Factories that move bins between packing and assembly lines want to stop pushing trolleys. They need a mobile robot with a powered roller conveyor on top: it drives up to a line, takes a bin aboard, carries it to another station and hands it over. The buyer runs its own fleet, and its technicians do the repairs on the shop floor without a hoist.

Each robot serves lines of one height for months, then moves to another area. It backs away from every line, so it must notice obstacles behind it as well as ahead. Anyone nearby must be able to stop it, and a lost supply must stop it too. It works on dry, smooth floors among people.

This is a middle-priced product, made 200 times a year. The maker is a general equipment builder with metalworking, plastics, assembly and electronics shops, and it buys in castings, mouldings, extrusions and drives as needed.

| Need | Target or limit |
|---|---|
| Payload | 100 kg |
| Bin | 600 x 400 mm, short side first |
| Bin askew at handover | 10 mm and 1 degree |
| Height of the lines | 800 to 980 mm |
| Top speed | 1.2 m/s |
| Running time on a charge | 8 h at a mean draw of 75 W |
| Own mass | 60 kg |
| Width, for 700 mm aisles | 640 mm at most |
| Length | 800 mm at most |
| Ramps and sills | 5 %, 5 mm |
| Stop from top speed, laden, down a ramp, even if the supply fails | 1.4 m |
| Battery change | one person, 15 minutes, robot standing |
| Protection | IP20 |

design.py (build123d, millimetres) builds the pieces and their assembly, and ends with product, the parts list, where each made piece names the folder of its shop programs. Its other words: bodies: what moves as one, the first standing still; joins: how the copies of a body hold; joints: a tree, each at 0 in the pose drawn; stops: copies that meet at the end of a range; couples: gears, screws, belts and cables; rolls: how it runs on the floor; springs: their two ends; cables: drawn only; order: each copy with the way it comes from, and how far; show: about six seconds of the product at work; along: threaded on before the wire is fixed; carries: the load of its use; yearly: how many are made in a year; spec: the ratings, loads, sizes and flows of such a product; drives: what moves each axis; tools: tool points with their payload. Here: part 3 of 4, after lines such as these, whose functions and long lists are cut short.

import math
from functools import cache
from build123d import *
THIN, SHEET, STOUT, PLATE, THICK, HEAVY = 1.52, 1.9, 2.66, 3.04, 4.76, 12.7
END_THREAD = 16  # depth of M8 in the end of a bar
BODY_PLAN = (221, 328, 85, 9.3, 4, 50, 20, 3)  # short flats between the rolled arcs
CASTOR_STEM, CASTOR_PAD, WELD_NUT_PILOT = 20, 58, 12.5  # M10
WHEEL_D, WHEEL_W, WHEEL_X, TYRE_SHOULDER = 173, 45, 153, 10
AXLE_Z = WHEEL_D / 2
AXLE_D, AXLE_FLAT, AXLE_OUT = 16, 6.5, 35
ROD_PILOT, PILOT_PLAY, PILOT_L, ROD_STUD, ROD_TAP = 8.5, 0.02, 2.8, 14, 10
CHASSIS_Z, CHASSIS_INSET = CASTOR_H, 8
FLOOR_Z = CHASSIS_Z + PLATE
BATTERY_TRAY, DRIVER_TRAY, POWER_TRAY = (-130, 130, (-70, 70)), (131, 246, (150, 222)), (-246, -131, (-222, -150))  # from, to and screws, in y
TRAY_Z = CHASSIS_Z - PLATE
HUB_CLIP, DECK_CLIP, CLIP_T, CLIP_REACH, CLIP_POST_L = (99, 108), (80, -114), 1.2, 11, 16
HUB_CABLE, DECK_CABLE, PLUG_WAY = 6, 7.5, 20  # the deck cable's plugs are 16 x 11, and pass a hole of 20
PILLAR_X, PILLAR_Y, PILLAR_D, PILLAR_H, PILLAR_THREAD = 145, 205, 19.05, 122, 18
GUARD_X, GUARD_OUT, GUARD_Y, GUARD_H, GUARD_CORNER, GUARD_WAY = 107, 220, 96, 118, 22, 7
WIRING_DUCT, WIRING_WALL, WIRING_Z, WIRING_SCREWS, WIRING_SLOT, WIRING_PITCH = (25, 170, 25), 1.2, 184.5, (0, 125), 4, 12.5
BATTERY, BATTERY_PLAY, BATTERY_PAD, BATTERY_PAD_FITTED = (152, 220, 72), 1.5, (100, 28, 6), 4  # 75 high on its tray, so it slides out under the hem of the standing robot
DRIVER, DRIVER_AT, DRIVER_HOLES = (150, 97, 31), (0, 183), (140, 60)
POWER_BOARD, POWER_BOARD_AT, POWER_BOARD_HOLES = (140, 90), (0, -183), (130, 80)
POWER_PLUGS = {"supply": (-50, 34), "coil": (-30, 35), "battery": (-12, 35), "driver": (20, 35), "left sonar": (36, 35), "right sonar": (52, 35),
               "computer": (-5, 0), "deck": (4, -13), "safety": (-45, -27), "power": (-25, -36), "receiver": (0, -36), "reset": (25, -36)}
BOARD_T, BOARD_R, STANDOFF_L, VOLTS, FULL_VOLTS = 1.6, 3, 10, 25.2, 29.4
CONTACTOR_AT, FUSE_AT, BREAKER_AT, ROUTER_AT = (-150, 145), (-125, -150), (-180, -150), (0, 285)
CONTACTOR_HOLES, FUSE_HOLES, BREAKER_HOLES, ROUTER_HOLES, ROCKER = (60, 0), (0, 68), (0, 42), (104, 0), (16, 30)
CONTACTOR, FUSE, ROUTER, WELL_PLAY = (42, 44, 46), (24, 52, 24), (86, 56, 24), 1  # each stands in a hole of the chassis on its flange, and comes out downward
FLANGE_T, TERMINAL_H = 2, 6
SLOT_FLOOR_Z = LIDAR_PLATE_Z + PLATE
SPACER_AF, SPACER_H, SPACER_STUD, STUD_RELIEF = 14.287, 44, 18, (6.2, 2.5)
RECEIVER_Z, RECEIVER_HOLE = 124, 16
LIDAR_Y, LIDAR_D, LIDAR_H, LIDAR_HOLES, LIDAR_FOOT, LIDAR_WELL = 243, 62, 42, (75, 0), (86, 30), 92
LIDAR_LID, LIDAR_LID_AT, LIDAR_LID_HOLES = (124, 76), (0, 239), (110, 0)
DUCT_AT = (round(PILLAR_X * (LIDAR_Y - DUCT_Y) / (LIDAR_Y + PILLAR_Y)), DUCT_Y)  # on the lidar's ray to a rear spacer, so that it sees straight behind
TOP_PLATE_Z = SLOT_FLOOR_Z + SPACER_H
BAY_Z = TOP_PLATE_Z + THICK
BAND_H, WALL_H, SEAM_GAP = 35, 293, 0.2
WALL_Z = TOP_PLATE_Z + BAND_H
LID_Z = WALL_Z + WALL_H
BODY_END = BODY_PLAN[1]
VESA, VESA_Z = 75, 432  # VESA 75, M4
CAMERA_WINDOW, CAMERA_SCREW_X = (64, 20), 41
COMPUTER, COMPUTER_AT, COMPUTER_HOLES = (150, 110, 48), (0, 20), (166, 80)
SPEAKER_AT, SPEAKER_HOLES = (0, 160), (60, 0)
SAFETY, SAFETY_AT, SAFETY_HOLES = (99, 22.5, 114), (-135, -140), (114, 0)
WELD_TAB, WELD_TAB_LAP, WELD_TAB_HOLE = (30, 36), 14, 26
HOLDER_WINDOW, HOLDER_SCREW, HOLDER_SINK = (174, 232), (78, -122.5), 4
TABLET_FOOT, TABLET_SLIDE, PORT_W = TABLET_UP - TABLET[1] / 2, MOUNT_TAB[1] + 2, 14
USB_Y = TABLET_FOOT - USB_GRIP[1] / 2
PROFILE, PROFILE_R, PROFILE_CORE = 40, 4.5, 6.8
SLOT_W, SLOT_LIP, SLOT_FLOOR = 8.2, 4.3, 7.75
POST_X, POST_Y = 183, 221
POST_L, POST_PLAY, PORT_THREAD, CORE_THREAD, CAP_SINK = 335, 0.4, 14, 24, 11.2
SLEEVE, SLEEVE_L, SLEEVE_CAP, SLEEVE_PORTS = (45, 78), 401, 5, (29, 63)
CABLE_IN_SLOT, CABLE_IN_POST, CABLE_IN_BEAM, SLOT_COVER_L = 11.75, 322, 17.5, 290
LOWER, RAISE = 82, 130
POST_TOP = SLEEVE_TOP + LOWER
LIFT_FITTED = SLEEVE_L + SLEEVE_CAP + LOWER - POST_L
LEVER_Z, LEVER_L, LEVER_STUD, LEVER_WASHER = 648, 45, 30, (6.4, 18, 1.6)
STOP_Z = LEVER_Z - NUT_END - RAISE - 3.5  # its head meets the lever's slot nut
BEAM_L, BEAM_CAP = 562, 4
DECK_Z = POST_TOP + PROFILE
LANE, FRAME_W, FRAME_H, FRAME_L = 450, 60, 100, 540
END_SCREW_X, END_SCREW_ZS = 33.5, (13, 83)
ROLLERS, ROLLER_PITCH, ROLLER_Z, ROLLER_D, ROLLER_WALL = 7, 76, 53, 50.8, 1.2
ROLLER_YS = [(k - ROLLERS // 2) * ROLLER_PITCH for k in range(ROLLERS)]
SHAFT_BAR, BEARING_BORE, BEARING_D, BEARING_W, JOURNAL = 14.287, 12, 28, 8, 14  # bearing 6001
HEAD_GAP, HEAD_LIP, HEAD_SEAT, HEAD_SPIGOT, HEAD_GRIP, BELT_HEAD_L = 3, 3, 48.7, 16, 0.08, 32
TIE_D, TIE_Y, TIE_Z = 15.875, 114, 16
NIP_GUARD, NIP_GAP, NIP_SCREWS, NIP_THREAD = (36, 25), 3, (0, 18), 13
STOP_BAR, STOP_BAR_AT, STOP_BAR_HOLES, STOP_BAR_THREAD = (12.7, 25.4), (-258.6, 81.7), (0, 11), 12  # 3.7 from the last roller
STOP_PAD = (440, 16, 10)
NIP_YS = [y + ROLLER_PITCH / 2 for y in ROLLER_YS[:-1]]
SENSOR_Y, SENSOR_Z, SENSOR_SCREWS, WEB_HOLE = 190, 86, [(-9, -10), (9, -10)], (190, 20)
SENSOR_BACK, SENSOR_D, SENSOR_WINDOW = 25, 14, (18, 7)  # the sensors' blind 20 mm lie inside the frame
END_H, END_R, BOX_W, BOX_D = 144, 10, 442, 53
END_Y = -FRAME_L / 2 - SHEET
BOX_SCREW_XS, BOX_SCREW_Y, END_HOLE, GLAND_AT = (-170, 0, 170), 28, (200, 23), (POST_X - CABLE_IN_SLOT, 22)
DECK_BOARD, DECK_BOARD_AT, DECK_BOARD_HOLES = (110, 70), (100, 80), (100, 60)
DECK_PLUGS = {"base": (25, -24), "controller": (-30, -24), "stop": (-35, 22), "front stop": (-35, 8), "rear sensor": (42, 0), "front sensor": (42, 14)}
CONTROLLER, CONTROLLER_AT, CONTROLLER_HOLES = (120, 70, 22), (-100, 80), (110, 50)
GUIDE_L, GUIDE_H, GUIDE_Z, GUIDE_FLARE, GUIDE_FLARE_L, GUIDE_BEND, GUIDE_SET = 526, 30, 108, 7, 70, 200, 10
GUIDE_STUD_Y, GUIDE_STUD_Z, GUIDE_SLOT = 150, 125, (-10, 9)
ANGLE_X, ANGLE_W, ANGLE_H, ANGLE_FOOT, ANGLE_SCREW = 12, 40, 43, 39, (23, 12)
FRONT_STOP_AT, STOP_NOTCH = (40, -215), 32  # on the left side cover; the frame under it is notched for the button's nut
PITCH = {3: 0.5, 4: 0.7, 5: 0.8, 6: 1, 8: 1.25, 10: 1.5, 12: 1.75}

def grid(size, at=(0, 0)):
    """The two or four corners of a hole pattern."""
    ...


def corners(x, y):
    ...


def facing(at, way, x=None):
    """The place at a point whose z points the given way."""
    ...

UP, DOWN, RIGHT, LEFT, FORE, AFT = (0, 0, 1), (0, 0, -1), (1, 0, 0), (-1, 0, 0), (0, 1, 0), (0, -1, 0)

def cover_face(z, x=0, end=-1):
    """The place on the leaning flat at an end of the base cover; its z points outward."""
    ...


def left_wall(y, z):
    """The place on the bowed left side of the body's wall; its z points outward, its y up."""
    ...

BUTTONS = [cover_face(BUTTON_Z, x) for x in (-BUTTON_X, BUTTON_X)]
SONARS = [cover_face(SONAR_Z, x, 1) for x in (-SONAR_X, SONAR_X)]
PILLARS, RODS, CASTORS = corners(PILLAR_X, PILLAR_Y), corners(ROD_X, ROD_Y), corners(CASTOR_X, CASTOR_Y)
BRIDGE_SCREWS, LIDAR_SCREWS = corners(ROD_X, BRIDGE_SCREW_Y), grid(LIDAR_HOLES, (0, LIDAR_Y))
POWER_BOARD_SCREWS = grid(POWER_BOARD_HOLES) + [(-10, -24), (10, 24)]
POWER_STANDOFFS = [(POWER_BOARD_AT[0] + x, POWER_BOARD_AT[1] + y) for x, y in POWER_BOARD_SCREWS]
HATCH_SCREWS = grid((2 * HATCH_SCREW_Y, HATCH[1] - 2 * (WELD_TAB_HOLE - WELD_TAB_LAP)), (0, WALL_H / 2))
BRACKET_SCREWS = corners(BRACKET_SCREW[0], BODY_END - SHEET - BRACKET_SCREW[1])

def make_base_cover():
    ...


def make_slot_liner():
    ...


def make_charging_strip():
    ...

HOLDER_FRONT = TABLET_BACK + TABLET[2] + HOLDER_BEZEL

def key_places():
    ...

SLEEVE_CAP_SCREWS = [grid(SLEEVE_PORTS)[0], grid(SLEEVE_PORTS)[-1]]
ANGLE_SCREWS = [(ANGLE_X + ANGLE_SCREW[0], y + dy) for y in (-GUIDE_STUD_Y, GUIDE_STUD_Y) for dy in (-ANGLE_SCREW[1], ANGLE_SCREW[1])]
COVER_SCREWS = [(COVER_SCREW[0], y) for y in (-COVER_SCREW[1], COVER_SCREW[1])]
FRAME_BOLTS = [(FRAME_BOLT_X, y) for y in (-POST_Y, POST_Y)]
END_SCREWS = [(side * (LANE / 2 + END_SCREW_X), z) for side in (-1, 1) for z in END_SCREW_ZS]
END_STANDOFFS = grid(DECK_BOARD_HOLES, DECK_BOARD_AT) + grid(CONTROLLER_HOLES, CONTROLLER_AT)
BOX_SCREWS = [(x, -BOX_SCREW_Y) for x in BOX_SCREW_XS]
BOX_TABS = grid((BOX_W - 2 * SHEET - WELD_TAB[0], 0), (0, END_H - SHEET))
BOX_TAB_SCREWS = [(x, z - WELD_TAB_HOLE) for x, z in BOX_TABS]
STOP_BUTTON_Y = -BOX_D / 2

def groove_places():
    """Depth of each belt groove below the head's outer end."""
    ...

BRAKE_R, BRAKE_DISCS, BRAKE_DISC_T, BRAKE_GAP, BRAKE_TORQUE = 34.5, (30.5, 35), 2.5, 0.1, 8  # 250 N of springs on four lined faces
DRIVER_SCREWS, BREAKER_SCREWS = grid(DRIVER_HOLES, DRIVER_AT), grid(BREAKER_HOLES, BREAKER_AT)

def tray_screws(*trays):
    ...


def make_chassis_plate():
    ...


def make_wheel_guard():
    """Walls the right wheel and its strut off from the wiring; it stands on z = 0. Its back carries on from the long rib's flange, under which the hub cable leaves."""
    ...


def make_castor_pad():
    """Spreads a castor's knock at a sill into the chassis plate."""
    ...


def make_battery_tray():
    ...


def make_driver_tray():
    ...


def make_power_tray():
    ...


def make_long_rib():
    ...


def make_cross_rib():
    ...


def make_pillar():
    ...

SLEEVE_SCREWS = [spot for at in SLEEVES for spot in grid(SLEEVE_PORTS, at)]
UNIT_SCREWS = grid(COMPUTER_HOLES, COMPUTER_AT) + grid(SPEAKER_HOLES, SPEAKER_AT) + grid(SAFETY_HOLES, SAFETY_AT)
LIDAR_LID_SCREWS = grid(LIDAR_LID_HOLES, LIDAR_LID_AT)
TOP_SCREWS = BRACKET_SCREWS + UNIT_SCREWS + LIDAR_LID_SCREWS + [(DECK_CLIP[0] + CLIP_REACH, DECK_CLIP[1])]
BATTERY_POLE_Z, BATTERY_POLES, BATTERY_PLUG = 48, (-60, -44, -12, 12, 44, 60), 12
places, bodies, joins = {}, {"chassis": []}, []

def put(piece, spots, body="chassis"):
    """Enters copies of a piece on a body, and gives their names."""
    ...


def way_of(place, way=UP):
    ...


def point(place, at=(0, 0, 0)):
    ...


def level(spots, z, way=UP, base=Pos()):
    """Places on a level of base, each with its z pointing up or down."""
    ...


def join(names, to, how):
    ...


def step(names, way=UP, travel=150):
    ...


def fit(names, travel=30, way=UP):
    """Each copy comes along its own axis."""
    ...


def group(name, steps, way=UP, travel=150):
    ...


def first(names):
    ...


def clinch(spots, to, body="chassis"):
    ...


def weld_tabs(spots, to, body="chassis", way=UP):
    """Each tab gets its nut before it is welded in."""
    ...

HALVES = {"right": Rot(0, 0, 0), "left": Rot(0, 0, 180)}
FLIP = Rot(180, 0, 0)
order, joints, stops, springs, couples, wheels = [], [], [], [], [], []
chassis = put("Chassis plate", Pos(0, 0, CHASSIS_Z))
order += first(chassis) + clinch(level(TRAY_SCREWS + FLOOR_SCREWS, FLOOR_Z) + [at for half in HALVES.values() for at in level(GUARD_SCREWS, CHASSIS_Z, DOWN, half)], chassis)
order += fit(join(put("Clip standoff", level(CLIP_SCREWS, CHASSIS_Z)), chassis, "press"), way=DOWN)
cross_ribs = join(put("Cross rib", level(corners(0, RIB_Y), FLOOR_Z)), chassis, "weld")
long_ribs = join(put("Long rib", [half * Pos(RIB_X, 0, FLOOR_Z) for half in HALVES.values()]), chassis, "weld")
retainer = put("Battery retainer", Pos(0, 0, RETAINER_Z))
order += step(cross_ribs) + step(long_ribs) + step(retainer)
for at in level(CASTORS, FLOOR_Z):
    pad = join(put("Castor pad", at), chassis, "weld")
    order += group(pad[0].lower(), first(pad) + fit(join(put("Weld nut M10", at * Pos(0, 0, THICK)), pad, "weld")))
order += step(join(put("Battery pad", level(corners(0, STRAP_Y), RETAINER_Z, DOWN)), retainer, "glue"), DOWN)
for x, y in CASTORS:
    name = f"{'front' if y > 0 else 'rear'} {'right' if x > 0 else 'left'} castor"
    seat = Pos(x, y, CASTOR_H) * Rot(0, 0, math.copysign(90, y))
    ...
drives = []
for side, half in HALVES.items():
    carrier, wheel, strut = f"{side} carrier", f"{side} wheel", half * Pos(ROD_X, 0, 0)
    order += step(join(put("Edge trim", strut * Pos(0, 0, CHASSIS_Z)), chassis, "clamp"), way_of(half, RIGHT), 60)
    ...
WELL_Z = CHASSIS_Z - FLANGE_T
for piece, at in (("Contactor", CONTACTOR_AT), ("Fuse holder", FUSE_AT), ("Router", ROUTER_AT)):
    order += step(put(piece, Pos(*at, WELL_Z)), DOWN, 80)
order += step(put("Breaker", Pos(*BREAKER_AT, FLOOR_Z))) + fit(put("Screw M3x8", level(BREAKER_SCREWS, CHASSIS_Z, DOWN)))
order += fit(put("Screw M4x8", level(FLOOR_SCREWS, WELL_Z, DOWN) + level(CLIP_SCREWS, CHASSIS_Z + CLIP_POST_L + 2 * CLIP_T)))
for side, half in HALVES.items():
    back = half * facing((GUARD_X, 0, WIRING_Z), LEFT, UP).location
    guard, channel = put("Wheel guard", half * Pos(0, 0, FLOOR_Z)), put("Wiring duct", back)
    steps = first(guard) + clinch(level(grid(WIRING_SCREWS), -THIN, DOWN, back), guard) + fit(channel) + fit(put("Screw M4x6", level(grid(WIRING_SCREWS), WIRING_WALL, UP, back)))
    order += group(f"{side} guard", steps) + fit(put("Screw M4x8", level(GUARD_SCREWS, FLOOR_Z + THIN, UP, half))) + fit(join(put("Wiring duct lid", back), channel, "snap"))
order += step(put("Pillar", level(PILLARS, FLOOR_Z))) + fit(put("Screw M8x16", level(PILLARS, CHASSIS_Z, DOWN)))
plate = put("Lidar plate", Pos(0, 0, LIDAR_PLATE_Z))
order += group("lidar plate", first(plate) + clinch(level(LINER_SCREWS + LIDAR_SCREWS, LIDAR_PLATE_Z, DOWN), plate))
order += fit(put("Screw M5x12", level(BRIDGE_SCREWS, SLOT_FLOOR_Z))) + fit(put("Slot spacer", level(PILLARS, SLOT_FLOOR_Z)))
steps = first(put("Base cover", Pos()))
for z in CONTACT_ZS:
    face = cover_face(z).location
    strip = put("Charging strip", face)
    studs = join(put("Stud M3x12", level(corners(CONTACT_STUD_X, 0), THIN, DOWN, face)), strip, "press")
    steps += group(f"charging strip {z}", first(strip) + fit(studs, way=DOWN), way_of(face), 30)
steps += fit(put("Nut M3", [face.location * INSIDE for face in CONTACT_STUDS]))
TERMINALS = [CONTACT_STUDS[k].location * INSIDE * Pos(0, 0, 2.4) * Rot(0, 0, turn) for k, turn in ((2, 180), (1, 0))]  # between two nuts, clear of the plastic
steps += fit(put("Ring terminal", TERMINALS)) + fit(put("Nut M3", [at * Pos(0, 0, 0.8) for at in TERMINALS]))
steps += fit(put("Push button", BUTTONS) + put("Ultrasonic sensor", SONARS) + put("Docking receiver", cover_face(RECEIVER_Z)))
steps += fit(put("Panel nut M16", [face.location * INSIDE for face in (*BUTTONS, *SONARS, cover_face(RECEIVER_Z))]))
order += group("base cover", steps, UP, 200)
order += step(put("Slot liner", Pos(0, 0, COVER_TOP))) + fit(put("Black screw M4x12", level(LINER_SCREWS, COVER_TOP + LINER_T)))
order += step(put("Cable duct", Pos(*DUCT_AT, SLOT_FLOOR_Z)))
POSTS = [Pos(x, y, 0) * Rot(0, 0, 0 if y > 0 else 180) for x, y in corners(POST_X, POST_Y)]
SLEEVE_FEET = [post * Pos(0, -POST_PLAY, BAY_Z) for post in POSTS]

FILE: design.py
top_plate = put("Top plate", Pos(0, 0, TOP_PLATE_Z))
band = join(put("Body band", Pos(0, 0, TOP_PLATE_Z)), top_plate, "weld")
lugs = [half * facing((BODY_PLAN[0] - SHEET, 0, WALL_Z - WELD_TAB_LAP), LEFT, AFT).location for half in HALVES.values()]  # they back the wall's lower edge
steps = first(top_plate) + step(band) + fit(join(put("Weld tab", lugs), band, "weld"))
steps += step(put("Sleeve", SLEEVE_FEET)) + fit(put("Screw M5x16", level(SLEEVE_SCREWS, TOP_PLATE_Z, DOWN)))
order += group("top plate", steps) + fit(put("Screw M8x16", level(PILLARS, BAY_Z)))
order += step(put("Lidar", Pos(0, LIDAR_Y, SLOT_FLOOR_Z)), UP, 60) + fit(put("Screw M4x8", level(LIDAR_SCREWS, SLOT_FLOOR_Z + FLANGE_T)), 60)
order += step(put("Lidar lid", Pos(*LIDAR_LID_AT, BAY_Z)), UP, 60) + fit(put("Screw M4x6", level(LIDAR_LID_SCREWS, BAY_Z + SHEET)))
order += step(put("Computer", Pos(*COMPUTER_AT, BAY_Z)) + put("Speaker", Pos(*SPEAKER_AT, BAY_Z)) + put("Safety relay", Pos(*SAFETY_AT, BAY_Z)))
order += fit(put("Screw M4x6", level(UNIT_SCREWS, BAY_Z + FLANGE_T)))
order += step(put("Deck cable clip", Pos(*DECK_CLIP, BAY_Z))) + fit(put("Screw M4x8", level(TOP_SCREWS[-1:], BAY_Z + 2 * CLIP_T)))
REAR, FRONT = (facing((0, end * BODY_END, VESA_Z), (0, end, 0), (-end, 0, 0)).location for end in (-1, 1))
for half, wall in zip(HALVES.values(), (REAR, FRONT)):
    bracket = put("Body bracket", half * Pos(0, SHEET - BODY_END, BAY_Z))
    steps = first(bracket) + clinch(level(grid((VESA, VESA)), -SHEET - PLATE, DOWN, wall), bracket)
    if wall is FRONT:
        CAMERA = wall * Pos(0, 0, -SHEET - STANDOFF_L) * FLIP
        steps += fit(join(put("Standoff", level(corners(CAMERA_SCREW_X, 0), -SHEET, DOWN, wall)), bracket, "press"), way=DOWN)
        steps += fit(put("Depth camera", CAMERA)) + fit(put("Screw M3x6", level(corners(CAMERA_SCREW_X, 0), 2, UP, CAMERA)))
    order += group(bracket[0].lower(), steps)
order += fit(put("Screw M4x8", level(BRACKET_SCREWS, BAY_Z + PLATE)), 420)

# Body (lid TIG welded on and ground flush) and tablet
body_wall = put("Body wall", Pos(0, 0, WALL_Z))
seats = [left_wall(y, WALL_Z + z).location * Rot(0, 0, 180 * (z > WALL_H / 2)) for y, z in HATCH_SCREWS]
steps = first(body_wall) + weld_tabs([seat * Pos(0, -WELD_TAB_HOLE, -SHEET) * Rot(0, 180, 0) for seat in seats], body_wall)
order += group("body", steps + step(join(put("Body lid", Pos(0, 0, LID_Z)), body_wall, "weld")), UP, 420)
order += step(put("Body hatch", Pos(0, 0, WALL_Z)), LEFT, 30) + fit(put("Screw M4x8", level(grid((VESA, VESA)), 0, UP, FRONT) + seats))
order += fit(put("Tablet spacer", REAR))
mount = put("Tablet mount", REAR * Pos(0, 0, PLATE))
order += fit(mount) + fit(put("Screw M4x16", level(grid((VESA, VESA)), 2 * PLATE, UP, REAR))) + fit(join(put("Tablet pad", REAR * Pos(0, 0, 2 * PLATE)), mount, "glue"))
frame = put("Tablet frame", REAR)
steps = first(frame) + group("plugged tablet", first(put("Tablet", REAR)) + fit(put("Tablet plug", REAR), 10, AFT), way_of(REAR, DOWN), 30)
steps += fit(join(put("Tablet key", [REAR * key.location for key in key_places()]), frame, "press"), 15)

order += [{"group": "tablet", "steps": steps}, {"put": ["@tablet"], "path": [[0, 0, TABLET_SLIDE], [0, -40, 0]]}]
order += fit(put("Black screw M3x12", level(grid((2 * HOLDER_SCREW[0], 0), (0, HOLDER_SCREW[1])), HOLDER_FRONT - HOLDER_SINK, UP, REAR)))

# Posts: each lever pulls a slot nut, and so the post, against the sleeve's wall. The deck cable is fed down its sleeve and out of the slit before spring and post go in
caps = put("Sleeve cap", [foot * Pos(0, 0, SLEEVE_L) for foot in SLEEVE_FEET])
order += step(caps) + fit(put("Countersunk screw M5x16", [at for foot in SLEEVE_FEET for at in level(SLEEVE_CAP_SCREWS, SLEEVE_L + SLEEVE_CAP, UP, foot)]))
opened, clamps, RISER = {}, [], (POST_X - CABLE_IN_SLOT, -POST_Y)
for (x, y), post in zip(corners(POST_X, POST_Y), POSTS):
    name = f"{'front' if y > 0 else 'rear'} {'right' if x > 0 else 'left'} lever"
    lift = put("Post spring", post * Pos(0, 0, BAY_Z))
    springs.append({"copy": lift[0], "from": ["chassis", [x, y, BAY_Z]], "to": ["deck", [x, y, BAY_Z + LIFT_FITTED]]})
    leg = put("Post", post * Pos(0, 0, POST_TOP), "deck")
    stop = put("Cap screw M4x6", post * facing((0, SLOT_FLOOR, STOP_Z), FORE).location, "deck")
    nut = put("Slot nut M6", post * facing((0, PROFILE / 2 - SLOT_LIP, LEVER_Z), FORE, UP).location)
    lips = post * facing((0, SLEEVE[1] / 2 - POST_PLAY, LEVER_Z), FORE, DOWN).location
    seat, steps = lips * Pos(0, 0, LEVER_WASHER[2]), first(leg) + fit(stop)
    if (x, y) == (POST_X, -POST_Y):
        steps += step(join(put("Slot cover", post * Pos(PROFILE / 2, 0, POST_TOP) * Rot(0, 0, -90), "deck"), leg, "clamp"), LEFT, 20)
    order += step(lift, UP, 420) + group(leg[0].lower(), steps, UP, 340) + step(nut, UP, 130) + fit(put("Lever washer", lips)) + fit(put("Clamp lever", seat, name), 40)
    joints.append({"name": name, "type": "screw", "on": "chassis", "moves": name, "at": point(seat), "axis": way_of(seat), "pitch": PITCH[6], "range": [0, 2400], "comes_out": True})
    opened[name] = 180
    clamps.append((nut[0], leg[0], stop[0]))
beams = put("Cross beam", level(corners(0, POST_Y), POST_TOP + PROFILE / 2), "deck")
order += step(beams) + fit(put("Cap screw M8x45", level(corners(POST_X, POST_Y), POST_TOP + PROFILE / 2 + SLOT_FLOOR), "deck"), 70)
joints.append({"name": "deck height", "type": "slide", "on": "chassis", "moves": "deck", "at": [0, 0, LEVER_Z], "axis": UP, "range": [-LOWER, RAISE], "after": opened, "holds_by": list(clamps[0][:2])})
stops += [{"joint": "deck height", "at": -LOWER, "between": [beams[0], caps[0]]}, {"joint": "deck height", "at": RAISE, "between": [clamps[0][2], clamps[0][0]]}]
FRAMES = {side: half * Pos(LANE / 2, 0, DECK_Z) for side, half in HALVES.items()}
for at in FRAMES.values():
    order += fit(put("Slot nut M6", level(FRAME_BOLTS, -SLOT_LIP, UP, at), "deck"), 60, RIGHT)
for beam, y in zip(beams, (-POST_Y, POST_Y)):
    order += fit(join(put("Beam cap", [facing((s * BEAM_L / 2, y, POST_TOP + PROFILE / 2), (s, 0, 0), FORE) for s in (-1, 1)], "deck"), [beam], "press"))

# Deck: all that spans the lane is screwed to the motor side frame, with its free end in an assembly comb; the belts go over these ends, and the belt side frame closes them in
AXES = [facing((-LANE / 2, y, DECK_Z + ROLLER_Z), RIGHT, FORE).location for y in ROLLER_YS]
TIES = [facing((-LANE / 2, y, DECK_Z + TIE_Z), RIGHT, FORE).location for y in (-TIE_Y, TIE_Y)]
BAR = facing((-LANE / 2, STOP_BAR_AT[0], DECK_Z + STOP_BAR_AT[1]), RIGHT, FORE).location
SENSORS = [FRAMES["right"] * facing((SENSOR_BACK, y, SENSOR_Z), RIGHT, FORE).location for y in (-SENSOR_Y, SENSOR_Y)]
GUARDS = [facing((LANE / 2, y, DECK_Z + ROLLER_Z), LEFT, AFT).location for y in NIP_YS]
MIDDLE, MOTOR_SIDE, BELT_SIDE = ROLLERS // 2, Pos(0, 0, -SHEET) * FLIP, Pos(0, 0, LANE + SHEET)


def fitted_frame(piece, at, rear):
    """The steps that give a side frame its nuts and its grommet."""
    frame = put(piece, at, "deck")
    nuts = level(ANGLE_SCREWS, FRAME_H - 2 * SHEET, DOWN, at) + [at * facing((END_SCREW_X, rear * (FRAME_L / 2 - SHEET), z), (0, -rear, 0)).location for z in END_SCREW_ZS]
    return first(frame) + clinch(nuts, frame, "deck") + fit(put("Grommet", at * facing((0, rear * WEB_HOLE[0], WEB_HOLE[1]), RIGHT).location, "deck"), 10)


def fitted_stop(at, name, way):
    """The steps that put a stop button into its sheet; the contacts come in from the open side."""
    button = put("Stop body", at, "deck") + put("Stop bezel", at, "deck") + put("Stop head", at, name)
    joints.append({"name": name, "type": "slide", "on": "deck", "moves": name, "at": point(at, (0, 0, 37)), "axis": DOWN, "range": [0, 5], "holds_by": [button[2], button[1]]})
    return step(button, UP, 30) + fit(put("Stop nut", at * Pos(0, 0, -SHEET) * FLIP, "deck"), 20) + step(put("Stop contacts", at, "deck"), way, 60)


order += group("motor side frame", fitted_frame("Motor side frame", FRAMES["left"], 1), LEFT, 80) + fit(put("Screw M6x12", level(FRAME_BOLTS, SHEET, UP, FRAMES["left"]), "deck"))
order += step(put("Deck tie", TIES, "deck"), RIGHT, 20) + fit(put("Screw M8x16", [tie * MOTOR_SIDE for tie in TIES], "deck"))
motor = put("Motor roller core", AXES[MIDDLE], "deck") + put("Motor roller tube", AXES[MIDDLE], f"roller {MIDDLE + 1}")
ARM = AXES[MIDDLE] * MOTOR_SIDE
order += step(motor, RIGHT, 40) + fit(put("Torque arm", ARM, "deck")) + fit(put("Thin nut M12", ARM * Pos(0, 0, THICK), "deck"))
pulleys, tubes, belts = {MIDDLE: motor[1]}, [motor[1]], {}
for k in sorted(range(ROLLERS), key=lambda k: abs(k - MIDDLE)):
    roller, axis, outward = f"roller {k + 1}", AXES[k], 1 if k > MIDDLE else -1
    joints.append({"name": roller, "type": "hinge", "on": "deck", "moves": roller, "at": point(axis, (0, 0, LANE / 2)), "axis": LEFT})
    if k == MIDDLE:
        drives.append({"joint": roller, "by": motor, "rated": 2.7, "peak": 6.5, "speed": round(math.degrees(300 / (ROLLER_D / 2))), "brake": True})
        continue
    shaft = put("Roller shaft", axis, "deck")
    tube = put("Roller tube", axis * Pos(0, 0, HEAD_GAP + HEAD_LIP), roller)
    steps = first(shaft) + fit(tube, LANE)
    for piece, end in (("Plain head", axis * Pos(0, 0, HEAD_GAP) * FLIP), ("Belt head", axis * Pos(0, 0, LANE - HEAD_GAP))):
        race = end * Pos(0, 0, -HEAD_LIP - BEARING_W)
        head = join(put(piece, end, roller), tube, "press")
        bearing = put("Bearing inner ring", race, "deck") + join(put("Bearing outer ring", race, roller), head, "press")
        steps += group(head[0].lower(), first(head) + fit(bearing, 50, DOWN), way_of(end), 60)
    order += [{"group": roller, "steps": steps}, {"put": ["@" + roller], "path": [[10, 0, 0], [0, 0, 150]]}]
    order += fit(put("Screw M8x16", axis * MOTOR_SIDE * Pos(0, 0, THICK * (k == MIDDLE + 1)), "deck"))
    pulleys[k] = head[0]
    tubes += tube
    gap = min(k, k - outward)
    grooves = groove_places()[:4] if gap % 2 else groove_places()[-4:]
    belts[gap] = put("Belt", AXES[gap] * Pos(0, 0, LANE - HEAD_GAP - sum(grooves) / 4), "deck")
    couples.append({"follows": roller, "drive": f"roller {k - outward + 1}", "between": [pulleys[k], pulleys[k - outward]], "belt": belts[gap][0]})
bar = put("Stop bar", BAR, "deck")
pad = join(put("Stop pad", BAR * facing((STOP_BAR[0] / 2, (STOP_BAR[1] - STOP_PAD[1]) / 2, LANE / 2), RIGHT, UP).location, "deck"), bar, "glue")
order += group("stop bar", first(bar) + fit(pad), UP, 60) + fit(put("Screw M5x12", level(grid(STOP_BAR_HOLES), 0, UP, BAR * MOTOR_SIDE), "deck"))
order += [{"put": belts[gap], "in_place": "wound"} for gap in sorted(belts, key=lambda gap: gap % 2)]  # stretched over the free heads and rolled into their grooves, the inner three first
steps = fitted_frame("Belt side frame", FRAMES["right"], -1)
steps += fit(join(put("Sensor standoff", [spot for sensor in SENSORS for spot in level(SENSOR_SCREWS, -SENSOR_BACK, UP, sensor)], "deck"), steps[0]["put"], "press"), way=DOWN)
steps += fit(put("Load sensor", SENSORS, "deck")) + fit(put("Nip guard", GUARDS, "deck"))
steps += fit(put("Screw M3x20", [spot for sensor in SENSORS for spot in level(SENSOR_SCREWS, SENSOR_D, UP, sensor)], "deck"))
steps += fit(put("Screw M4x12", [spot for guard in GUARDS for spot in level(grid(NIP_SCREWS), -SHEET, DOWN, guard)], "deck"))
order += group("belt side frame", steps, RIGHT, 80) + fit(put("Screw M8x16", [at * BELT_SIDE for at in AXES + TIES], "deck"))
order += fit(put("Screw M5x12", level(grid(STOP_BAR_HOLES), 0, UP, BAR * BELT_SIDE), "deck")) + fit(put("Screw M6x12", level(FRAME_BOLTS, SHEET, UP, FRAMES["right"]), "deck"))

# End plate and end box
END = facing((0, END_Y, DECK_Z), AFT, RIGHT).location
DECK_PCB, DECK_CONTROLLER = (END * Pos(*at, STANDOFF_L - SHEET) for at in (DECK_BOARD_AT, CONTROLLER_AT))
BOX = Pos(0, END_Y, DECK_Z)
STOP = BOX * Pos(0, STOP_BUTTON_Y, END_H)
FRONT_STOP = FRAMES["left"] * Pos(*FRONT_STOP_AT, FRAME_H)
end_plate = put("End plate", BOX, "deck")
steps = first(end_plate) + clinch(level(BOX_SCREWS, 2 * SHEET, UP, BOX), end_plate, "deck")
steps += fit(join(put("Standoff", level(END_STANDOFFS, -SHEET, UP, END), "deck"), end_plate, "press"), way=DOWN)
steps += fit(put("Grommet", level([(-END_HOLE[0], END_HOLE[1]), END_HOLE], -SHEET, UP, END), "deck"), 10)
steps += fit(put("Cable gland", level([GLAND_AT], -SHEET, DOWN, END), "deck")) + fit(put("Gland nut", level([GLAND_AT], 0, UP, END), "deck"))
steps += fit(put("Deck board", DECK_PCB, "deck") + put("Roller controller", DECK_CONTROLLER, "deck"))
steps += fit(put("Screw M3x6", level(grid(DECK_BOARD_HOLES), BOARD_T, UP, DECK_PCB) + level(grid(CONTROLLER_HOLES), 2, UP, DECK_CONTROLLER), "deck"))
order += group("end plate", steps, AFT, 60) + fit(put("Black screw M4x8", level(END_SCREWS, 0, UP, END), "deck"))
box = put("End box", BOX, "deck")
steps = first(box) + weld_tabs([BOX * facing((x, 0, z), AFT, LEFT).location for x, z in BOX_TABS], box, "deck", DOWN)
steps += fitted_stop(STOP, "rear stop button", FORE)
order += group("end box", steps, AFT, 70) + fit(put("Screw M4x8", level(BOX_SCREWS, 0, DOWN, BOX) + level(BOX_TAB_SCREWS, -SHEET, DOWN, END), "deck"))

# Side covers and guides
for side, at in FRAMES.items():
    name, rail = f"{side} guide", f"{side} guide height"
    cover = put("Stop side cover" if side == "left" else "Side cover", at, "deck")
    steps = first(cover) + clinch(level(COVER_SCREWS, 2 * SHEET, UP, at), cover, "deck")
    if side == "left":
        steps += fitted_stop(FRONT_STOP, "front stop button", RIGHT)
    order += group(f"{side} cover", steps, way_of(at, RIGHT), 70)
    order += fit(put("Screw M4x8", level(COVER_SCREWS, 0, DOWN, at), "deck"))
    guide = put("Side guide", at * Pos(0, 0, GUIDE_Z), rail)
    studs = [at * facing((0, y, GUIDE_STUD_Z), RIGHT, FORE).location for y in (-GUIDE_STUD_Y, GUIDE_STUD_Y)]
    pins = join(put("Weld stud M6x25", [stud * Pos(0, 0, PLATE) for stud in studs], rail), guide, "weld")
    steps = first(guide) + fit(pins) + fit(put("Nut M6", [stud * Pos(0, 0, ANGLE_X - 5.2) for stud in studs], rail))
    angles = put("Guide bracket", level(grid((0, 2 * GUIDE_STUD_Y), (ANGLE_X, 0)), FRAME_H, UP, at), name)
    nuts = put("Nut M6", [stud * Pos(0, 0, ANGLE_X + STOUT) for stud in studs], rail)
    screws = put("Screw M4x10", level(ANGLE_SCREWS, FRAME_H + STOUT, UP, at), "deck")
    order += group(name, steps + fit(angles, way=RIGHT) + fit(nuts), UP, 40) + fit(screws)
    joints.append({"name": name, "type": "slide", "on": "deck", "moves": name, "at": point(at, (ANGLE_X, 0, FRAME_H)), "axis": way_of(at, RIGHT), "range": [-GUIDE_SET, GUIDE_SET], "holds_by": [screws[0], angles[0]]})
    stops += [{"joint": name, "at": end, "between": [angles[0], screws[0]]} for end in (-GUIDE_SET, GUIDE_SET)]
    joints.append({"name": rail, "type": "slide", "on": name, "moves": rail, "at": point(at, (ANGLE_X, 0, GUIDE_STUD_Z)), "axis": UP, "range": [FRAME_H - GUIDE_Z, GUIDE_SLOT[1]], "holds_by": [nuts[0], angles[0]]})
    stops += [{"joint": rail, "at": FRAME_H - GUIDE_Z, "between": [guide[0], cover[0]]}, {"joint": rail, "at": GUIDE_SLOT[1], "between": [pins[0], angles[0]]}]

# The three trays go in last: the leads that hang out of the belly are plugged into each, and then it is lifted and screwed up
TRAY, POWER = Pos(0, 0, TRAY_Z), Pos(*POWER_BOARD_AT, TRAY_Z + STANDOFF_L)
plate = put("Driver tray", TRAY)
steps = first(plate) + clinch(level(DRIVER_SCREWS, TRAY_Z, DOWN), plate) + step(put("Wheel driver", Pos(*DRIVER_AT, CHASSIS_Z)))
order += group("wheel driver", steps + fit(put("Screw M4x8", level(DRIVER_SCREWS, CHASSIS_Z + FLANGE_T))), DOWN, 60)
plate = put("Power tray", TRAY)
steps = first(plate) + fit(join(put("Standoff", level(POWER_STANDOFFS, TRAY_Z)), plate, "press"), way=DOWN) + step(put("Power board", POWER))
order += group("power board", steps + fit(put("Screw M3x6", level(POWER_BOARD_SCREWS, BOARD_T, UP, POWER))), DOWN, 60)
order += fit(put("Screw M4x10", level(tray_screws(DRIVER_TRAY, POWER_TRAY), TRAY_Z, DOWN)))
order += group("battery", first(put("Battery tray", TRAY)) + step(put("Battery", Pos(0, 0, CHASSIS_Z))), DOWN, 80)
order += fit(put("Screw M4x10", level(tray_screws(BATTERY_TRAY), TRAY_Z, DOWN)))


# ---------------------------------------------------------------- Cables
# Battery, 25.2 V (29.4 V full) 30 Ah with its own protection: 40 A fuse, the breaker's 40 A pole, contactor, wheel driver; 6 mm2, 36 A at the motors' peak.
#   Each hub motor takes its phases, encoder, thermistor and brake coil in one cable from the driver.
#   The charging strips feed the pack's own port, 6 A, whose diode leaves them dead off the dock.
# The breaker's 10 A pole feeds the power board through a 7.5 A fuse and a transistor switch. The power button closes the switch, and the board's controller holds it.
#   A long press, or 3.3 V a cell, shuts the computer down and opens it: every rail below is then dead, the contactor open and the brakes shut, and the board draws under 10 uA.
# Battery voltage, 5 A fuse: through the safety relay, deck cable and deck board to the roller controller, motor roller and its brake.
# 24 V, 2.5 A, held by a converter from 9 to 36 V in:
#   2 A fuse, safety relay, and through it the driver's stop input, the contactor's coil, the driver's precharge and the two wheel brakes;
#   0.5 A fuse, deck board and load sensors.
# 12 V, 3 A, power board to the computer, whose ports feed lidar, router, depth camera, tablet and speaker.
# 5 V, 1 A, power board: its controller, docking receiver and ultrasonic sensors.
# Stop buttons, in series on the deck board: two loops of their own, by deck cable and power board, to the safety relay, which trips on an open loop or a short to any other core, and takes the reset button.
#   Two contacts open at once: one cuts the roller, whose brake closes; at the other the driver brakes the wheels at 1 m/s2, with 10 N m at most (231 N; the tyres pass 242).
#   From 1.2 m/s that stops 168 kg in 1.2 s and 0.72 m on the level, and in 1.4 s and 0.82 m down 5 %.
#   Two open after 2 s: one drops the contactor, the other the wheel brakes. These also close whenever the supply fails:
#   185 N stop 168 kg in 0.66 m on the level and 1.2 m down 5 %, where they hold 2.2 times the slope's pull.
# RS-485 links computer, power board, wheel driver, battery and deck board.
# The deck cable and the safety relay's lead have 2 x 0.75 mm2 for the roller and 0.14 mm2 for the rest; they go in and come out with their plugs on.
# Every lead that passes the wheels lies in a lidded duct, and its slack in the bay ahead of or behind the wheel guards

def cable(d, corners, body="chassis", finish="black rubber"):
    """A run through corners that are rounded to more than three diameters; a body's name in the list takes the cable on from there."""
    run, on = [], []
    for item in corners:
        if isinstance(item, str):
            body = item
        else:
            run.append(Vector(*item))
            on.append(body)
    ways = [(b - a).normalized() for a, b in zip(run, run[1:])]
    through = [(on[0], run[0], ways[0])]
    for k, knee in enumerate(run[1:-1]):
        back = 3.15 * d * math.tan(math.radians(ways[k].get_angle(ways[k + 1])) / 2)
        through += [(on[k + 1], knee - ways[k] * back, ways[k]), (on[k + 1], knee + ways[k + 1] * back, ways[k + 1])]
    through.append((on[-1], run[-1], ways[-1]))
    through = [p for p, before in zip(through, [None] + through) if not before or (p[1] - before[1]).length > 0.5]
    return {"d": d, "finish": finish, "through": [[name, [round(v, 2) for v in at], [round(v, 3) for v in way]] for name, at, way in through]}


def over(at, z):
    return at[0], at[1], z


def ahead(at, y):
    return at[0], y, at[2]


def lane(side, depth, height, rear=112, front=112):
    """From the rear to the front through a side's wiring duct, so far from its floor and above its middle."""
    return [(side * (GUARD_X - depth), y, WIRING_Z + height) for y in (-rear, front)]


plug = {name: point(POWER, (*at, BOARD_T)) for name, at in POWER_PLUGS.items()}
inlet, coil = ([point(POWER, (*at, BOARD_T)) for at in grid((pitch, 0), POWER_PLUGS[name])] for name, pitch in (("supply", 5.5), ("coil", 3)))
deck_plug = {name: point(DECK_PCB, (*at, BOARD_T)) for name, at in DECK_PLUGS.items()}
pole = [(x, -BATTERY[1] / 2 - BATTERY_PLUG, CHASSIS_Z + BATTERY_POLE_Z) for x in BATTERY_POLES]
fuse = [(FUSE_AT[0], FUSE_AT[1] + y, WELL_Z + FUSE[2] + TERMINAL_H) for y in (-15, 15)]
breaker = [(BREAKER_AT[0], BREAKER_AT[1] + y, FLOOR_Z + 52) for y in (-17, 0, 17)]
contactor = [(x, y, WELL_Z + CONTACTOR[2] + TERMINAL_H) for x, y in grid((22, 20), CONTACTOR_AT)]
driver = [(24 * k, DRIVER_AT[1] - 36, CHASSIS_Z + DRIVER[2] + 8) for k in range(-2, 3)]
port = [(20 * k - 50, COMPUTER_AT[1] - COMPUTER[1] / 2 - 4, BAY_Z + 18) for k in range(6)]
front_port = [ahead(at, COMPUTER_AT[1] + COMPUTER[1] / 2 + 4) for at in port]
socket = [point(DECK_CONTROLLER, (x, -CONTROLLER[1] / 2 - 5, 12)) for x in (-20, 20)]
duct = {name: (DUCT_AT[0] + x, DUCT_AT[1] + y) for name, x, y in (("deck", -4.5, -5.5), ("safety", 4.5, -5.5), ("computer", -7, 3), ("lidar", 0, 7.5), ("router", 7, 3))}
relay = (SAFETY_AT[0] + 35, SAFETY_AT[1], BAY_Z + SAFETY[2] + TERMINAL_H)
lanes = {"plus": lane(-1, 9, 5.5, 125, 125), "coil plus": lane(-1, 19, -6.5, front=175), "coil minus": lane(-1, 19, -1.5, front=125),
         "minus": lane(1, 8, -6.5, 142, 125), "router": lane(1, 8, 0.5, 105, 150), "lidar": lane(1, 8, 6.5, front=125), "driver": lane(1, 18, 0.5),
         "left sonar": lane(1, 21, 6.5, front=105), "right sonar": lane(1, 16, 6.5, 118, 110)}
lane_z = {name: ends[0][2] for name, ends in lanes.items()}
POLE_Z, PORT_Z, BOX_Y, RED = pole[0][2], port[0][2], END_Y - 34, "red rubber"
HUB_Z, CLIP_Z, EXIT_Z = CHASSIS_Z + CLIP_POST_L + CLIP_T + HUB_CABLE / 2, BAY_Z + CLIP_T + DECK_CABLE / 2, POST_TOP - CABLE_IN_POST
cables = [
    cable(5, [pole[0], ahead(pole[0], -142), (fuse[0][0], fuse[0][1], POLE_Z + 8), fuse[0]], finish=RED),
    cable(5, [fuse[1], over(fuse[1], 162), over(breaker[2], 162), breaker[2]], finish=RED),
    cable(5, [breaker[1], over(breaker[1], lane_z["plus"]), *lanes["plus"], over(contactor[0], lane_z["plus"]), contactor[0]], finish=RED),
    cable(5, [contactor[2], over(contactor[2], 172), over(driver[1], 172), driver[1]], finish=RED),
    cable(5, [pole[5], ahead(pole[5], -142), *lanes["minus"], over(driver[3], lane_z["minus"]), driver[3]]),
    cable(3, [breaker[0], over(breaker[0], 156), (-100, -180, 150), over(inlet[0], 125), inlet[0]], finish=RED),
    cable(3, [pole[4], ahead(pole[4], -166), (-20, -166, 120), over(inlet[1], 120), inlet[1]]),
    *[cable(3, [start, over(start, lane_z[name]), *lanes[name], over(end, lane_z[name]), end], finish=colour)
      for name, start, end, colour in (("coil minus", coil[1], contactor[3], "black rubber"), ("coil plus", coil[0], contactor[1], RED))],
    cable(3, [plug["battery"], over(plug["battery"], POLE_Z), pole[2]]),
    cable(5, [plug["driver"], over(plug["driver"], lane_z["driver"]), *lanes["driver"], over(driver[2], lane_z["driver"]), driver[2]]),
    # a hub cable turns up in the middle of the carrier bay; the bow between there and its clip gives the suspension its travel
    *[cable(HUB_CABLE, [f"{side} carrier", (s * (WHEEL_X - AXLE_OUT), 0, AXLE_Z), (s * HUB_CLIP[0], 0, AXLE_Z), (s * HUB_CLIP[0], HUB_Z - AXLE_Z, HUB_Z), "chassis", (s * 95, 70, HUB_Z),
                        (s * HUB_CLIP[0], HUB_CLIP[1] - 12, HUB_Z), (s * HUB_CLIP[0], HUB_CLIP[1] + 12, HUB_Z), (s * 113, driver[2][1], HUB_Z), (s * 113, driver[2][1], 152),
                        over(driver[2 + 2 * s], 152), driver[2 + 2 * s]]) for side, s in (("right", 1), ("left", -1))],
    *[cable(3, [point(ring, (16, 0, 2)), point(ring, (40, 0, 2)), point(ring, (40, 0, 60)), (x, -215, POLE_Z), ahead(at, -160), at], finish=colour)
      for ring, at, x, colour in zip(TERMINALS, (pole[1], pole[3]), (-58, 36), (RED, "black rubber"))],
    *[cable(3, [point(face, (0, 0, -24)), point(face, (0, 0, -50)), over(plug[name], 160), plug[name]]) for face, name in zip(BUTTONS, ("power", "reset"))],
    cable(3, [point(cover_face(RECEIVER_Z), (0, 0, -20)), point(cover_face(RECEIVER_Z), (0, 0, -45)), (0, -260, 145), over(plug["receiver"], 145), plug["receiver"]]),
    *[cable(3, [plug[name], over(plug[name], lane_z[name]), *lanes[name], (x, 170, lane_z[name]), (8, 280, z), point(face, (0, 0, -34)), point(face, (0, 0, -20))])
      for face, name, x, z in zip(SONARS[::-1], ("left sonar", "right sonar"), (10, 22), (156, 144))],
    cable(5, [plug["computer"], over(plug["computer"], 188), over(duct["computer"], 188), over(duct["computer"], PORT_Z), ahead(port[2], -90), port[2]]),
    *[cable(4, [start, over(start, lane_z[name]), *lanes[name][::-1], over(duct[name], lane_z[name]), over(duct[name], PORT_Z + rise), ahead(end, y), end], finish="blue rubber")
      for name, start, rise, y, end in (("lidar", (0, LIDAR_Y, SLOT_FLOOR_Z - 6), 8, -80, port[3]), ("router", (0, ROUTER_AT[1] - 10, WELL_Z + ROUTER[2]), 16, -70, port[4]))],
    cable(DECK_CABLE, [plug["safety"], over(plug["safety"], 152), (35, -207, 152), over(duct["safety"], 152), over(duct["safety"], 420), over(relay, 420), relay], finish="yellow rubber"),
    cable(4, [point(REAR, (0, USB_Y, -12)), point(REAR, (0, USB_Y, -60)), (port[0][0], -120, PORT_Z + 30), ahead(port[0], -80), port[0]]),
    cable(4, [point(CAMERA, (0, 0, 20)), point(CAMERA, (0, 0, 60)), (front_port[0][0], 160, PORT_Z + 30), ahead(front_port[0], 115), front_port[0]]),
    cable(3, [(10, SPEAKER_AT[1] - 23, PORT_Z), front_port[3]]),
    # the deck cable's loop in the body gives the posts their travel
    cable(DECK_CABLE, [plug["deck"], over(plug["deck"], 170), over(duct["deck"], 170), over(duct["deck"], 320), (DECK_CLIP[0], DECK_CLIP[1] - 66, 320), (DECK_CLIP[0], DECK_CLIP[1] - 66, CLIP_Z),
                       (DECK_CLIP[0], DECK_CLIP[1] + 50, CLIP_Z), (DECK_CLIP[0], DECK_CLIP[1] + 50, 540), (DECK_CLIP[0], RISER[1], 540), (DECK_CLIP[0], RISER[1], EXIT_Z),
                       "deck", over(RISER, EXIT_Z), over(RISER, DECK_Z + GLAND_AT[1]), (GLAND_AT[0], BOX_Y, DECK_Z + GLAND_AT[1]), ahead(deck_plug["base"], BOX_Y), deck_plug["base"]]),
    cable(4, [point(STOP, (5, 0, -47)), point(STOP, (5, 0, -66)), (35, BOX_Y, DECK_Z + 78), ahead(deck_plug["stop"], BOX_Y), deck_plug["stop"]], "deck"),
    # the front button's lead runs back through the left frame, and under the motor roller's through both grommets
    cable(3, [point(FRONT_STOP, (5, 0, -47)), point(FRONT_STOP, (5, 0, -85)), (-270, -WEB_HOLE[0], DECK_Z + 15), (-END_HOLE[0], -WEB_HOLE[0], DECK_Z + 15),
              (-END_HOLE[0], BOX_Y - 8, DECK_Z + 19), ahead(deck_plug["front stop"], BOX_Y - 8), deck_plug["front stop"]], "deck"),
    *[cable(3, [point(sensor, (0, -16, 9)), point(sensor, (0, -40, 9)), (254 - 2 * n, y, DECK_Z + 36), (254 - 2 * n, -WEB_HOLE[0] + n, DECK_Z + WEB_HOLE[1] + n),
                (END_HOLE[0], -WEB_HOLE[0] + n, DECK_Z + WEB_HOLE[1] + n), (END_HOLE[0], BOX_Y + n, DECK_Z + END_HOLE[1] + n), ahead(deck_plug[name], BOX_Y + n), deck_plug[name]], "deck")
      for sensor, name, y, n in zip(SENSORS, ("rear sensor", "front sensor"), (-165, 150), (2, -2))],
    cable(5, [point(AXES[MIDDLE], (0, 0, -14)), point(AXES[MIDDLE], (0, 0, -35)), (-260, -WEB_HOLE[0], DECK_Z + WEB_HOLE[1]), (-END_HOLE[0], -WEB_HOLE[0], DECK_Z + WEB_HOLE[1]),
              (-END_HOLE[0], socket[0][1] - 4, DECK_Z + END_HOLE[1]), over(socket[0], DECK_Z + 20), socket[0]], "deck"),
    cable(5, [socket[1], over(socket[1], DECK_Z + 20), (20, BOX_Y, DECK_Z + 20), ahead(deck_plug["controller"], BOX_Y), deck_plug["controller"]], "deck"),
]

# ---------------------------------------------------------------- Materials and finishes

def made(material, finish, **more):
    return {"material": material, "finish": finish, **more}


def unit(name, material, finish, grams, threads=(), **more):
    return {"bought": name, "material": material, "finish": finish, "grams": grams, **({"threads": list(threads)} if threads else {}), **more}


def thread(male, d, start, end, pitch=None):
    return {"male": male, "d": d, "pitch": pitch or PITCH[d], "from": list(start), "to": list(end)}


def axial(male, d, z0, z1, pitch=None, at=(0, 0)):
    return thread(male, d, (*at, z0), (*at, z1), pitch)


FRAME_STEEL, BENT, PLAIN, EXTRUDED, STAINLESS = "structural steel S355", "aluminium 5052-H32", "aluminium 6061-T6", "aluminium 6063-T6", "stainless steel 304"
WHITE, GREY, DARK, SILVER = "#e0e2e3 paint", "#a4a4a4 paint", "#3a3c3e paint", "aluminium"
HUB = f"servo hub motor 173 x 45, 24 V, 6 N m rated, 18 N m peak, 4096 encoder, spring-applied twin-disc brake {BRAKE_TORQUE} N m 24 V 10 W, IP65"
CASTOR = "twin-wheel castor 75 in a closed fork, 50 over the treads, M10 x 20, 75 kg"
MOTOR_ROLLER = "motor roller 50.8 x 450, brushless 24 V 40 W, planetary gearbox 45:1, spring-applied brake 8 N m, PJ head"
STOP_UNIT = "emergency stop button 22 mm, 38 mm head, twist release, 2 NC"

pieces = {
    "Base cover": made("ABS", "#d6d9da paint"),
    "Slot liner": made("ABS", "#34373a plastic"),
    "Charging strip": made("brass C260", "silver"),
    "Chassis plate": made(FRAME_STEEL, DARK),
    "Long rib": made(FRAME_STEEL, DARK),
    "Cross rib": made(FRAME_STEEL, DARK),
    "Castor pad": made(FRAME_STEEL, DARK),
    "Wheel guard": made(BENT, SILVER),
    "Battery tray": made(BENT, SILVER),
    "Driver tray": made(BENT, SILVER),
    "Power tray": made(BENT, SILVER),
    "Pillar": made(PLAIN, SILVER, threads=[axial(False, 8, PILLAR_H, PILLAR_H - PILLAR_THREAD)]),
    "Slot spacer": made("free-cutting steel 11SMnPb30", "blackened steel", threads=[axial(True, 8, -STUD_RELIEF[1], -SPACER_STUD)]),
    "Guide rod": made("steel C45", "steel", threads=[axial(True, 8, -PILOT_L - STUD_RELIEF[1], -ROD_STUD)]),
    "Rod bridge": made(PLAIN, SILVER),
    "Bush spacer": made(PLAIN, SILVER),
    "Wheel carrier": made(PLAIN, SILVER),
    "Axle cap": made(FRAME_STEEL, "zinc steel"),
    "Spring": made("spring steel", "steel"),
    "Bump tube": made("TPU", "#d9a520 plastic"),
    "Droop washer": made("rubber NR", "black rubber"),
    "Battery retainer": made("mild steel S235", DARK),
    "Battery pad": made("foam", "black foam"),
    "Lidar plate": made(BENT, SILVER),
    "Cable duct": made("acetal (POM)", "black plastic"),
    "Top plate": made(BENT, WHITE),
    "Lidar lid": made(BENT, SILVER),
    "Body band": made(BENT, WHITE),
    "Body wall": made(BENT, WHITE),
    "Body lid": made(BENT, WHITE),
    "Body hatch": made(BENT, WHITE),
    "Weld tab": made(BENT, WHITE),  # the two in the end box take its grey
    "Body bracket": made(BENT, SILVER),
    "Tablet frame": made("PA12", "black plastic"),
    "Tablet key": made("silicone", "white rubber"),
    "Tablet mount": made(BENT, SILVER),
    "Tablet spacer": made("acetal (POM)", "black plastic"),
    "Tablet pad": made("foam", "black foam"),
    "Sleeve": made(EXTRUDED, SILVER),
    "Sleeve cap": made("acetal (POM)", "#cfd1d2 plastic"),
    "Post": made(EXTRUDED, SILVER),
    "Post spring": made("spring steel", "steel"),
    "Cross beam": made(EXTRUDED, SILVER),
    "Belt side frame": made(BENT, GREY),
    "Motor side frame": made(BENT, GREY),
    "Side cover": made(BENT, GREY),
    "Stop side cover": made(BENT, GREY),
    "End plate": made(BENT, GREY),
    "End box": made(BENT, GREY),
    "Side guide": made(STAINLESS, "stainless steel"),
    "Guide bracket": made(STAINLESS, "stainless steel"),
    "Deck tie": made(PLAIN, SILVER),
    "Stop bar": made(PLAIN, SILVER),
    "Stop pad": made("foam", "black foam"),
    "Torque arm": made(FRAME_STEEL, "zinc steel"),
    "Nip guard": made("acetal (POM)", "black plastic"),
    "Roller tube": made(STAINLESS, "stainless steel"),
    "Roller shaft": made("free-cutting steel 11SMnPb30", "zinc steel"),
    "Plain head": made(PLAIN, SILVER),
    "Belt head": made(PLAIN, SILVER),
    "Power board": made("FR4", "green"),
    "Deck board": made("FR4", "green"),
    "Hub stator": unit(HUB, "steel", "steel", 1150),
    "Hub winding": unit(HUB, "copper", "copper", 520),
    "Hub encoder": unit(HUB, "FR4", "green plastic", 12),
    "Hub brake": unit(HUB, "steel", "zinc steel", 410),
    "Hub brake disc": unit(HUB, "steel", "blackened steel", 20),
    "Hub inner ring": unit(HUB, "steel", "steel", 14),
    "Hub outer ring": unit(HUB, "steel", "steel", 25),
    "Hub rotor": unit(HUB, "steel", "#30303a paint", 1250),
    "Hub magnets": unit(HUB, "steel", "nickel", 200),
    "Hub cover": unit(HUB, "aluminium", "#30303a paint", 170),
    "Hub tyre": unit(HUB, "rubber", "#2c2e38 rubber", 370),
    "Castor stem": unit(CASTOR, "zinc steel", "zinc steel", 35, [axial(True, 10, 0, CASTOR_STEM)]),
    "Castor body": unit(CASTOR, "pa6", "black plastic", 100),
    "Castor wheel": unit(CASTOR, "pa6", "#2e2c2c plastic", 60),
    "Motor roller core": unit(MOTOR_ROLLER, "steel", "steel", 1550, [axial(True, 12, 0, -14), axial(False, 8, LANE, LANE - END_THREAD)]),
    "Motor roller tube": unit(MOTOR_ROLLER, STAINLESS, "stainless steel", 850),
    "Belt": unit("elastic ribbed belt 4 PJ 286", "rubber", "black rubber", 8),
    "Bearing inner ring": {"bought": "BEARING 6001"},
    "Bearing outer ring": {"bought": "BEARING 6001"},
    "Bush": unit("linear ball bush 12 x 21 x 30, standard, 410 N", "bearing steel", "ground steel", 32),
    "Circlip": unit("bore circlip DIN 472 21 x 1, groove 22 x 1.1", "spring steel", "blackened spring steel", 1, flexible=True),
    "Clamp lever": unit("adjustable clamping lever M6 x 30, lever 45 mm, zinc", "zinc", "#222222 paint", 45, [axial(True, 6, 0, -LEVER_STUD)]),
    "Lever washer": unit("large washer ISO7093 M6, 18 x 1.6", "mild steel", "blackened steel", 2.8),
    "Slot cover": unit(f"cover strip for profile, slot 8, {SLOT_COVER_L} long", "pp", "grey plastic", 4, flexible=True),
    "Beam cap": unit("end cap for profile 40 x 40, slot 8, with barbed pin", "pa6", "#34323e plastic", 7),
    "Stop body": unit(STOP_UNIT, "pa6", "black plastic", 12, [axial(True, 22, -13, -0.5, 1.5)]),
    "Stop bezel": unit(STOP_UNIT, "zinc", "aluminium", 18),
    "Stop head": unit(STOP_UNIT, "pa6", "#c8323c plastic", 12),
    "Stop nut": unit(STOP_UNIT, "pa6", "grey plastic", 4, [axial(False, 22, 0, 6, 1.5)]),
    "Stop contacts": unit(STOP_UNIT, "pa6", "grey plastic", 28),
    "Battery": unit("lithium-ion battery pack 25.2 V 30 Ah, 70 cells 18650, with BMS protection, thermistor, and a fused charge port behind a diode", "abs", "#2466c8 plastic", 3900),
    "Wheel driver": unit("two-channel servo driver 20 to 36 V, 15 A rated and 30 A peak a channel, RS-485, stop input, two brake outputs with their own supply", "aluminium", "black paint", 430),
    "Contactor": unit("DC contactor 50 A, coil 24 V 2 W", "pa6", "black plastic", 130),
    "Safety relay": unit("two-channel safety relay 24 V 4 W, cross-short detection, monitored reset, force-guided contacts 6 A: 2 instant, 2 delayed 2 s", "pc", "#e8c416 plastic", 240),
    "Fuse holder": unit("MIDI fuse 40 A in a holder", "pa6", "black plastic", 40),
    "Breaker": unit("two-pole rocker circuit breaker 40 A and 10 A, 32 V DC", "pa6", "black plastic", 130, [axial(False, 3, 0, 7, at=at) for at in grid(BREAKER_HOLES)]),
    "Router": unit("4G and Wi-Fi router 12 V 4 W", "aluminium", "black paint", 150),
    "Computer": unit("fanless navigation computer with inertial unit, 12 V 15 W", "aluminium", "#4a4d52 paint", 750),
    "Speaker": unit("boxed speaker 4 ohm 3 W", "abs", "black plastic", 45),
    "Lidar": unit("2D lidar 360 degrees, 25 m, 12 V 3 W", "pc", "black plastic", 150),
    "Depth camera": unit("stereo depth camera, USB 5 V 2 W", "aluminium", "black paint", 70),
    "Tablet": unit("10 inch tablet, USB 5 V 5 W", "glass", "#3a3842 plastic", 480),
    "Tablet plug": unit("angled USB-C plug, moulded on a 4 mm cable, 3 A", "pvc", "black plastic", 3),
    "Roller controller": unit("motor roller controller 18 to 32 V, 3 A rated and 5 A peak, with a current limit and a regulated 24 V brake output", "abs", "black plastic", 150),
    "Load sensor": unit("photoelectric sensor with background suppression, 10 to 30 V, 20 to 500 mm, set to 430", "abs", "#20409a plastic", 20),
    "Push button": unit("metal push button 16 mm, 1 NO, 36 V 2 A", STAINLESS, "stainless steel", 14, [axial(True, 16, 0, -16, 1)]),
    "Docking receiver": unit("infrared docking receiver M16, 5 V", "pc", "black plastic", 8, [axial(True, 16, 0, -20, 1)]),
    "Ultrasonic sensor": unit("ultrasonic sensor M16, 5 V", "abs", "#c8cacb plastic", 10, [axial(True, 16, 0, -20, 1)]),
    "Panel nut M16": unit("panel nut M16 x 1", "brass", "nickel", 3, [axial(False, 16, 0, 3, 1)]),
    "Grommet": unit("rubber grommet for a 20 mm hole, 20 x 15, 2 mm panel", "rubber", "black rubber", 2, flexible=True),
    "Edge trim": unit("PVC edge trim for 3 mm sheet, U 5 x 4, 120 long", "pvc", "black plastic", 1.8, flexible=True),
    "Wiring duct": unit("slotted wiring duct 25 x 25, 170 long", "pvc", "grey plastic", 18),
    "Wiring duct lid": unit("snap-on lid for a 25 mm wiring duct, 170 long", "pvc", "grey plastic", 8),
    "Cable clip": unit("nylon P-clip 6 mm, 10 wide, M4, black", "pa6", "black plastic", 0.65, flexible=True),
    "Deck cable clip": unit("nylon P-clip 7.5 mm, 10 wide, M4, black", "pa6", "black plastic", 0.75, flexible=True),
    "Cable gland": unit("split cable gland M20 x 1.5 for a 7.5 mm cable with its plug on", "pa6", "black plastic", 9, [axial(True, PLUG_WAY, 0, -9, 1.5)]),
    "Gland nut": unit("gland locknut M20 x 1.5, nylon", "pa6", "grey plastic", 2, [axial(False, PLUG_WAY, 0, 5, 1.5)]),
    "Ring terminal": unit("insulated ring terminal for M3 and 2.5 mm2", "copper", "tin", 0.7),
    "Weld nut M10": unit("hexagon weld nut M10, DIN 929", "mild steel", DARK, 10, [axial(False, 10, 8, -1.1)]),
    "Slot nut M6": unit("T-slot nut for profile, slot 8, M6, steel", "mild steel", "zinc steel", 14, [axial(False, 6, 1.2, -6.4)]),
    "Weld stud M6x25": unit("weld stud M6 x 25, ISO 13918 PT, stainless A2", STAINLESS, "blackened steel", 5, [axial(True, 6, 2, 25)]),
    "Stud M3x12": {"bought": "STUD M3x12"},
    "Standoff": {"bought": "STANDOFF M3x10"},
    "Sensor standoff": {"bought": f"STANDOFF M3x{SENSOR_BACK}"},
    "Clip standoff": {"bought": f"STANDOFF M4x{CLIP_POST_L}"},
    "Clinch nut M4": {"bought": "CLINCH M4"},
    "Nut M3": {"bought": "ISO4032 M3"},
    "Nut M6": {"bought": "ISO4032 M6", "finish": "blackened steel"},
    "Thin nut M12": {"bought": "ISO4035 M12"},
    "Flange nut M8": unit("serrated flange nut M8, class 8, zinc plated, DIN 6923", "steel", "zinc steel", 7, [axial(False, 8, 0, 8)]),
    "Black screw M3x12": {"bought": "ISO7380 M3x12", "finish": "blackened steel"},
    "Black screw M4x8": {"bought": "ISO7380 M4x8", "finish": "blackened steel"},
    "Black screw M4x12": {"bought": "ISO7380 M4x12", "finish": "blackened steel"},
    "Cap screw M4x6": {"bought": "ISO4762 M4x6"},
    "Cap screw M6x25": {"bought": "ISO4762 M6x25"},
    "Cap screw M8x45": {"bought": "ISO4762 M8x45"},
    "Countersunk screw M5x12": {"bought": "ISO10642 M5x12"},
    "Countersunk screw M5x16": {"bought": "ISO10642 M5x16"},
    "Screw M3x6": {"bought": "ISO7380 M3x6"},
    "Screw M3x8": {"bought": "ISO7380 M3x8"},
    "Screw M3x20": {"bought": "ISO7380 M3x20"},
    "Screw M4x6": {"bought": "ISO7380 M4x6"},
    "Screw M4x8": {"bought": "ISO7380 M4x8"},
    "Screw M4x10": {"bought": "ISO7380 M4x10"},
    "Screw M4x12": {"bought": "ISO7380 M4x12"},
    "Screw M4x16": {"bought": "ISO7380 M4x16"},
    "Screw M5x12": {"bought": "ISO7380 M5x12"},
    "Screw M5x16": {"bought": "ISO7380 M5x16"},
    "Screw M6x12": {"bought": "ISO7380 M6x12"},
    "Screw M8x16": {"bought": "ISO7380 M8x16"},
}
for piece, entry in pieces.items():
    if "bought" not in entry:
        entry["folder"] = piece.lower().replace(" ", "_")

if __name__ == "__main__":
    assembly = Compound(children=[
        *[at * make_base_cover() for at in places["Base cover"]],  # Base cover
        *[at * make_slot_liner() for at in places["Slot liner"]],  # Slot liner
        *[at * make_charging_strip() for at in places["Charging strip"]],  # Charging strip
        *[at * make_chassis_plate() for at in places["Chassis plate"]],  # Chassis plate
        *[at * make_long_rib() for at in places["Long rib"]],  # Long rib
        *[at * make_cross_rib() for at in places["Cross rib"]],  # Cross rib
        *[at * make_castor_pad() for at in places["Castor pad"]],  # Castor pad
        *[at * make_wheel_guard() for at in places["Wheel guard"]],  # Wheel guard
        *[at * make_battery_tray() for at in places["Battery tray"]],  # Battery tray
        *[at * make_driver_tray() for at in places["Driver tray"]],  # Driver tray
        *[at * make_power_tray() for at in places["Power tray"]],  # Power tray
        *[at * make_pillar() for at in places["Pillar"]],  # Pillar
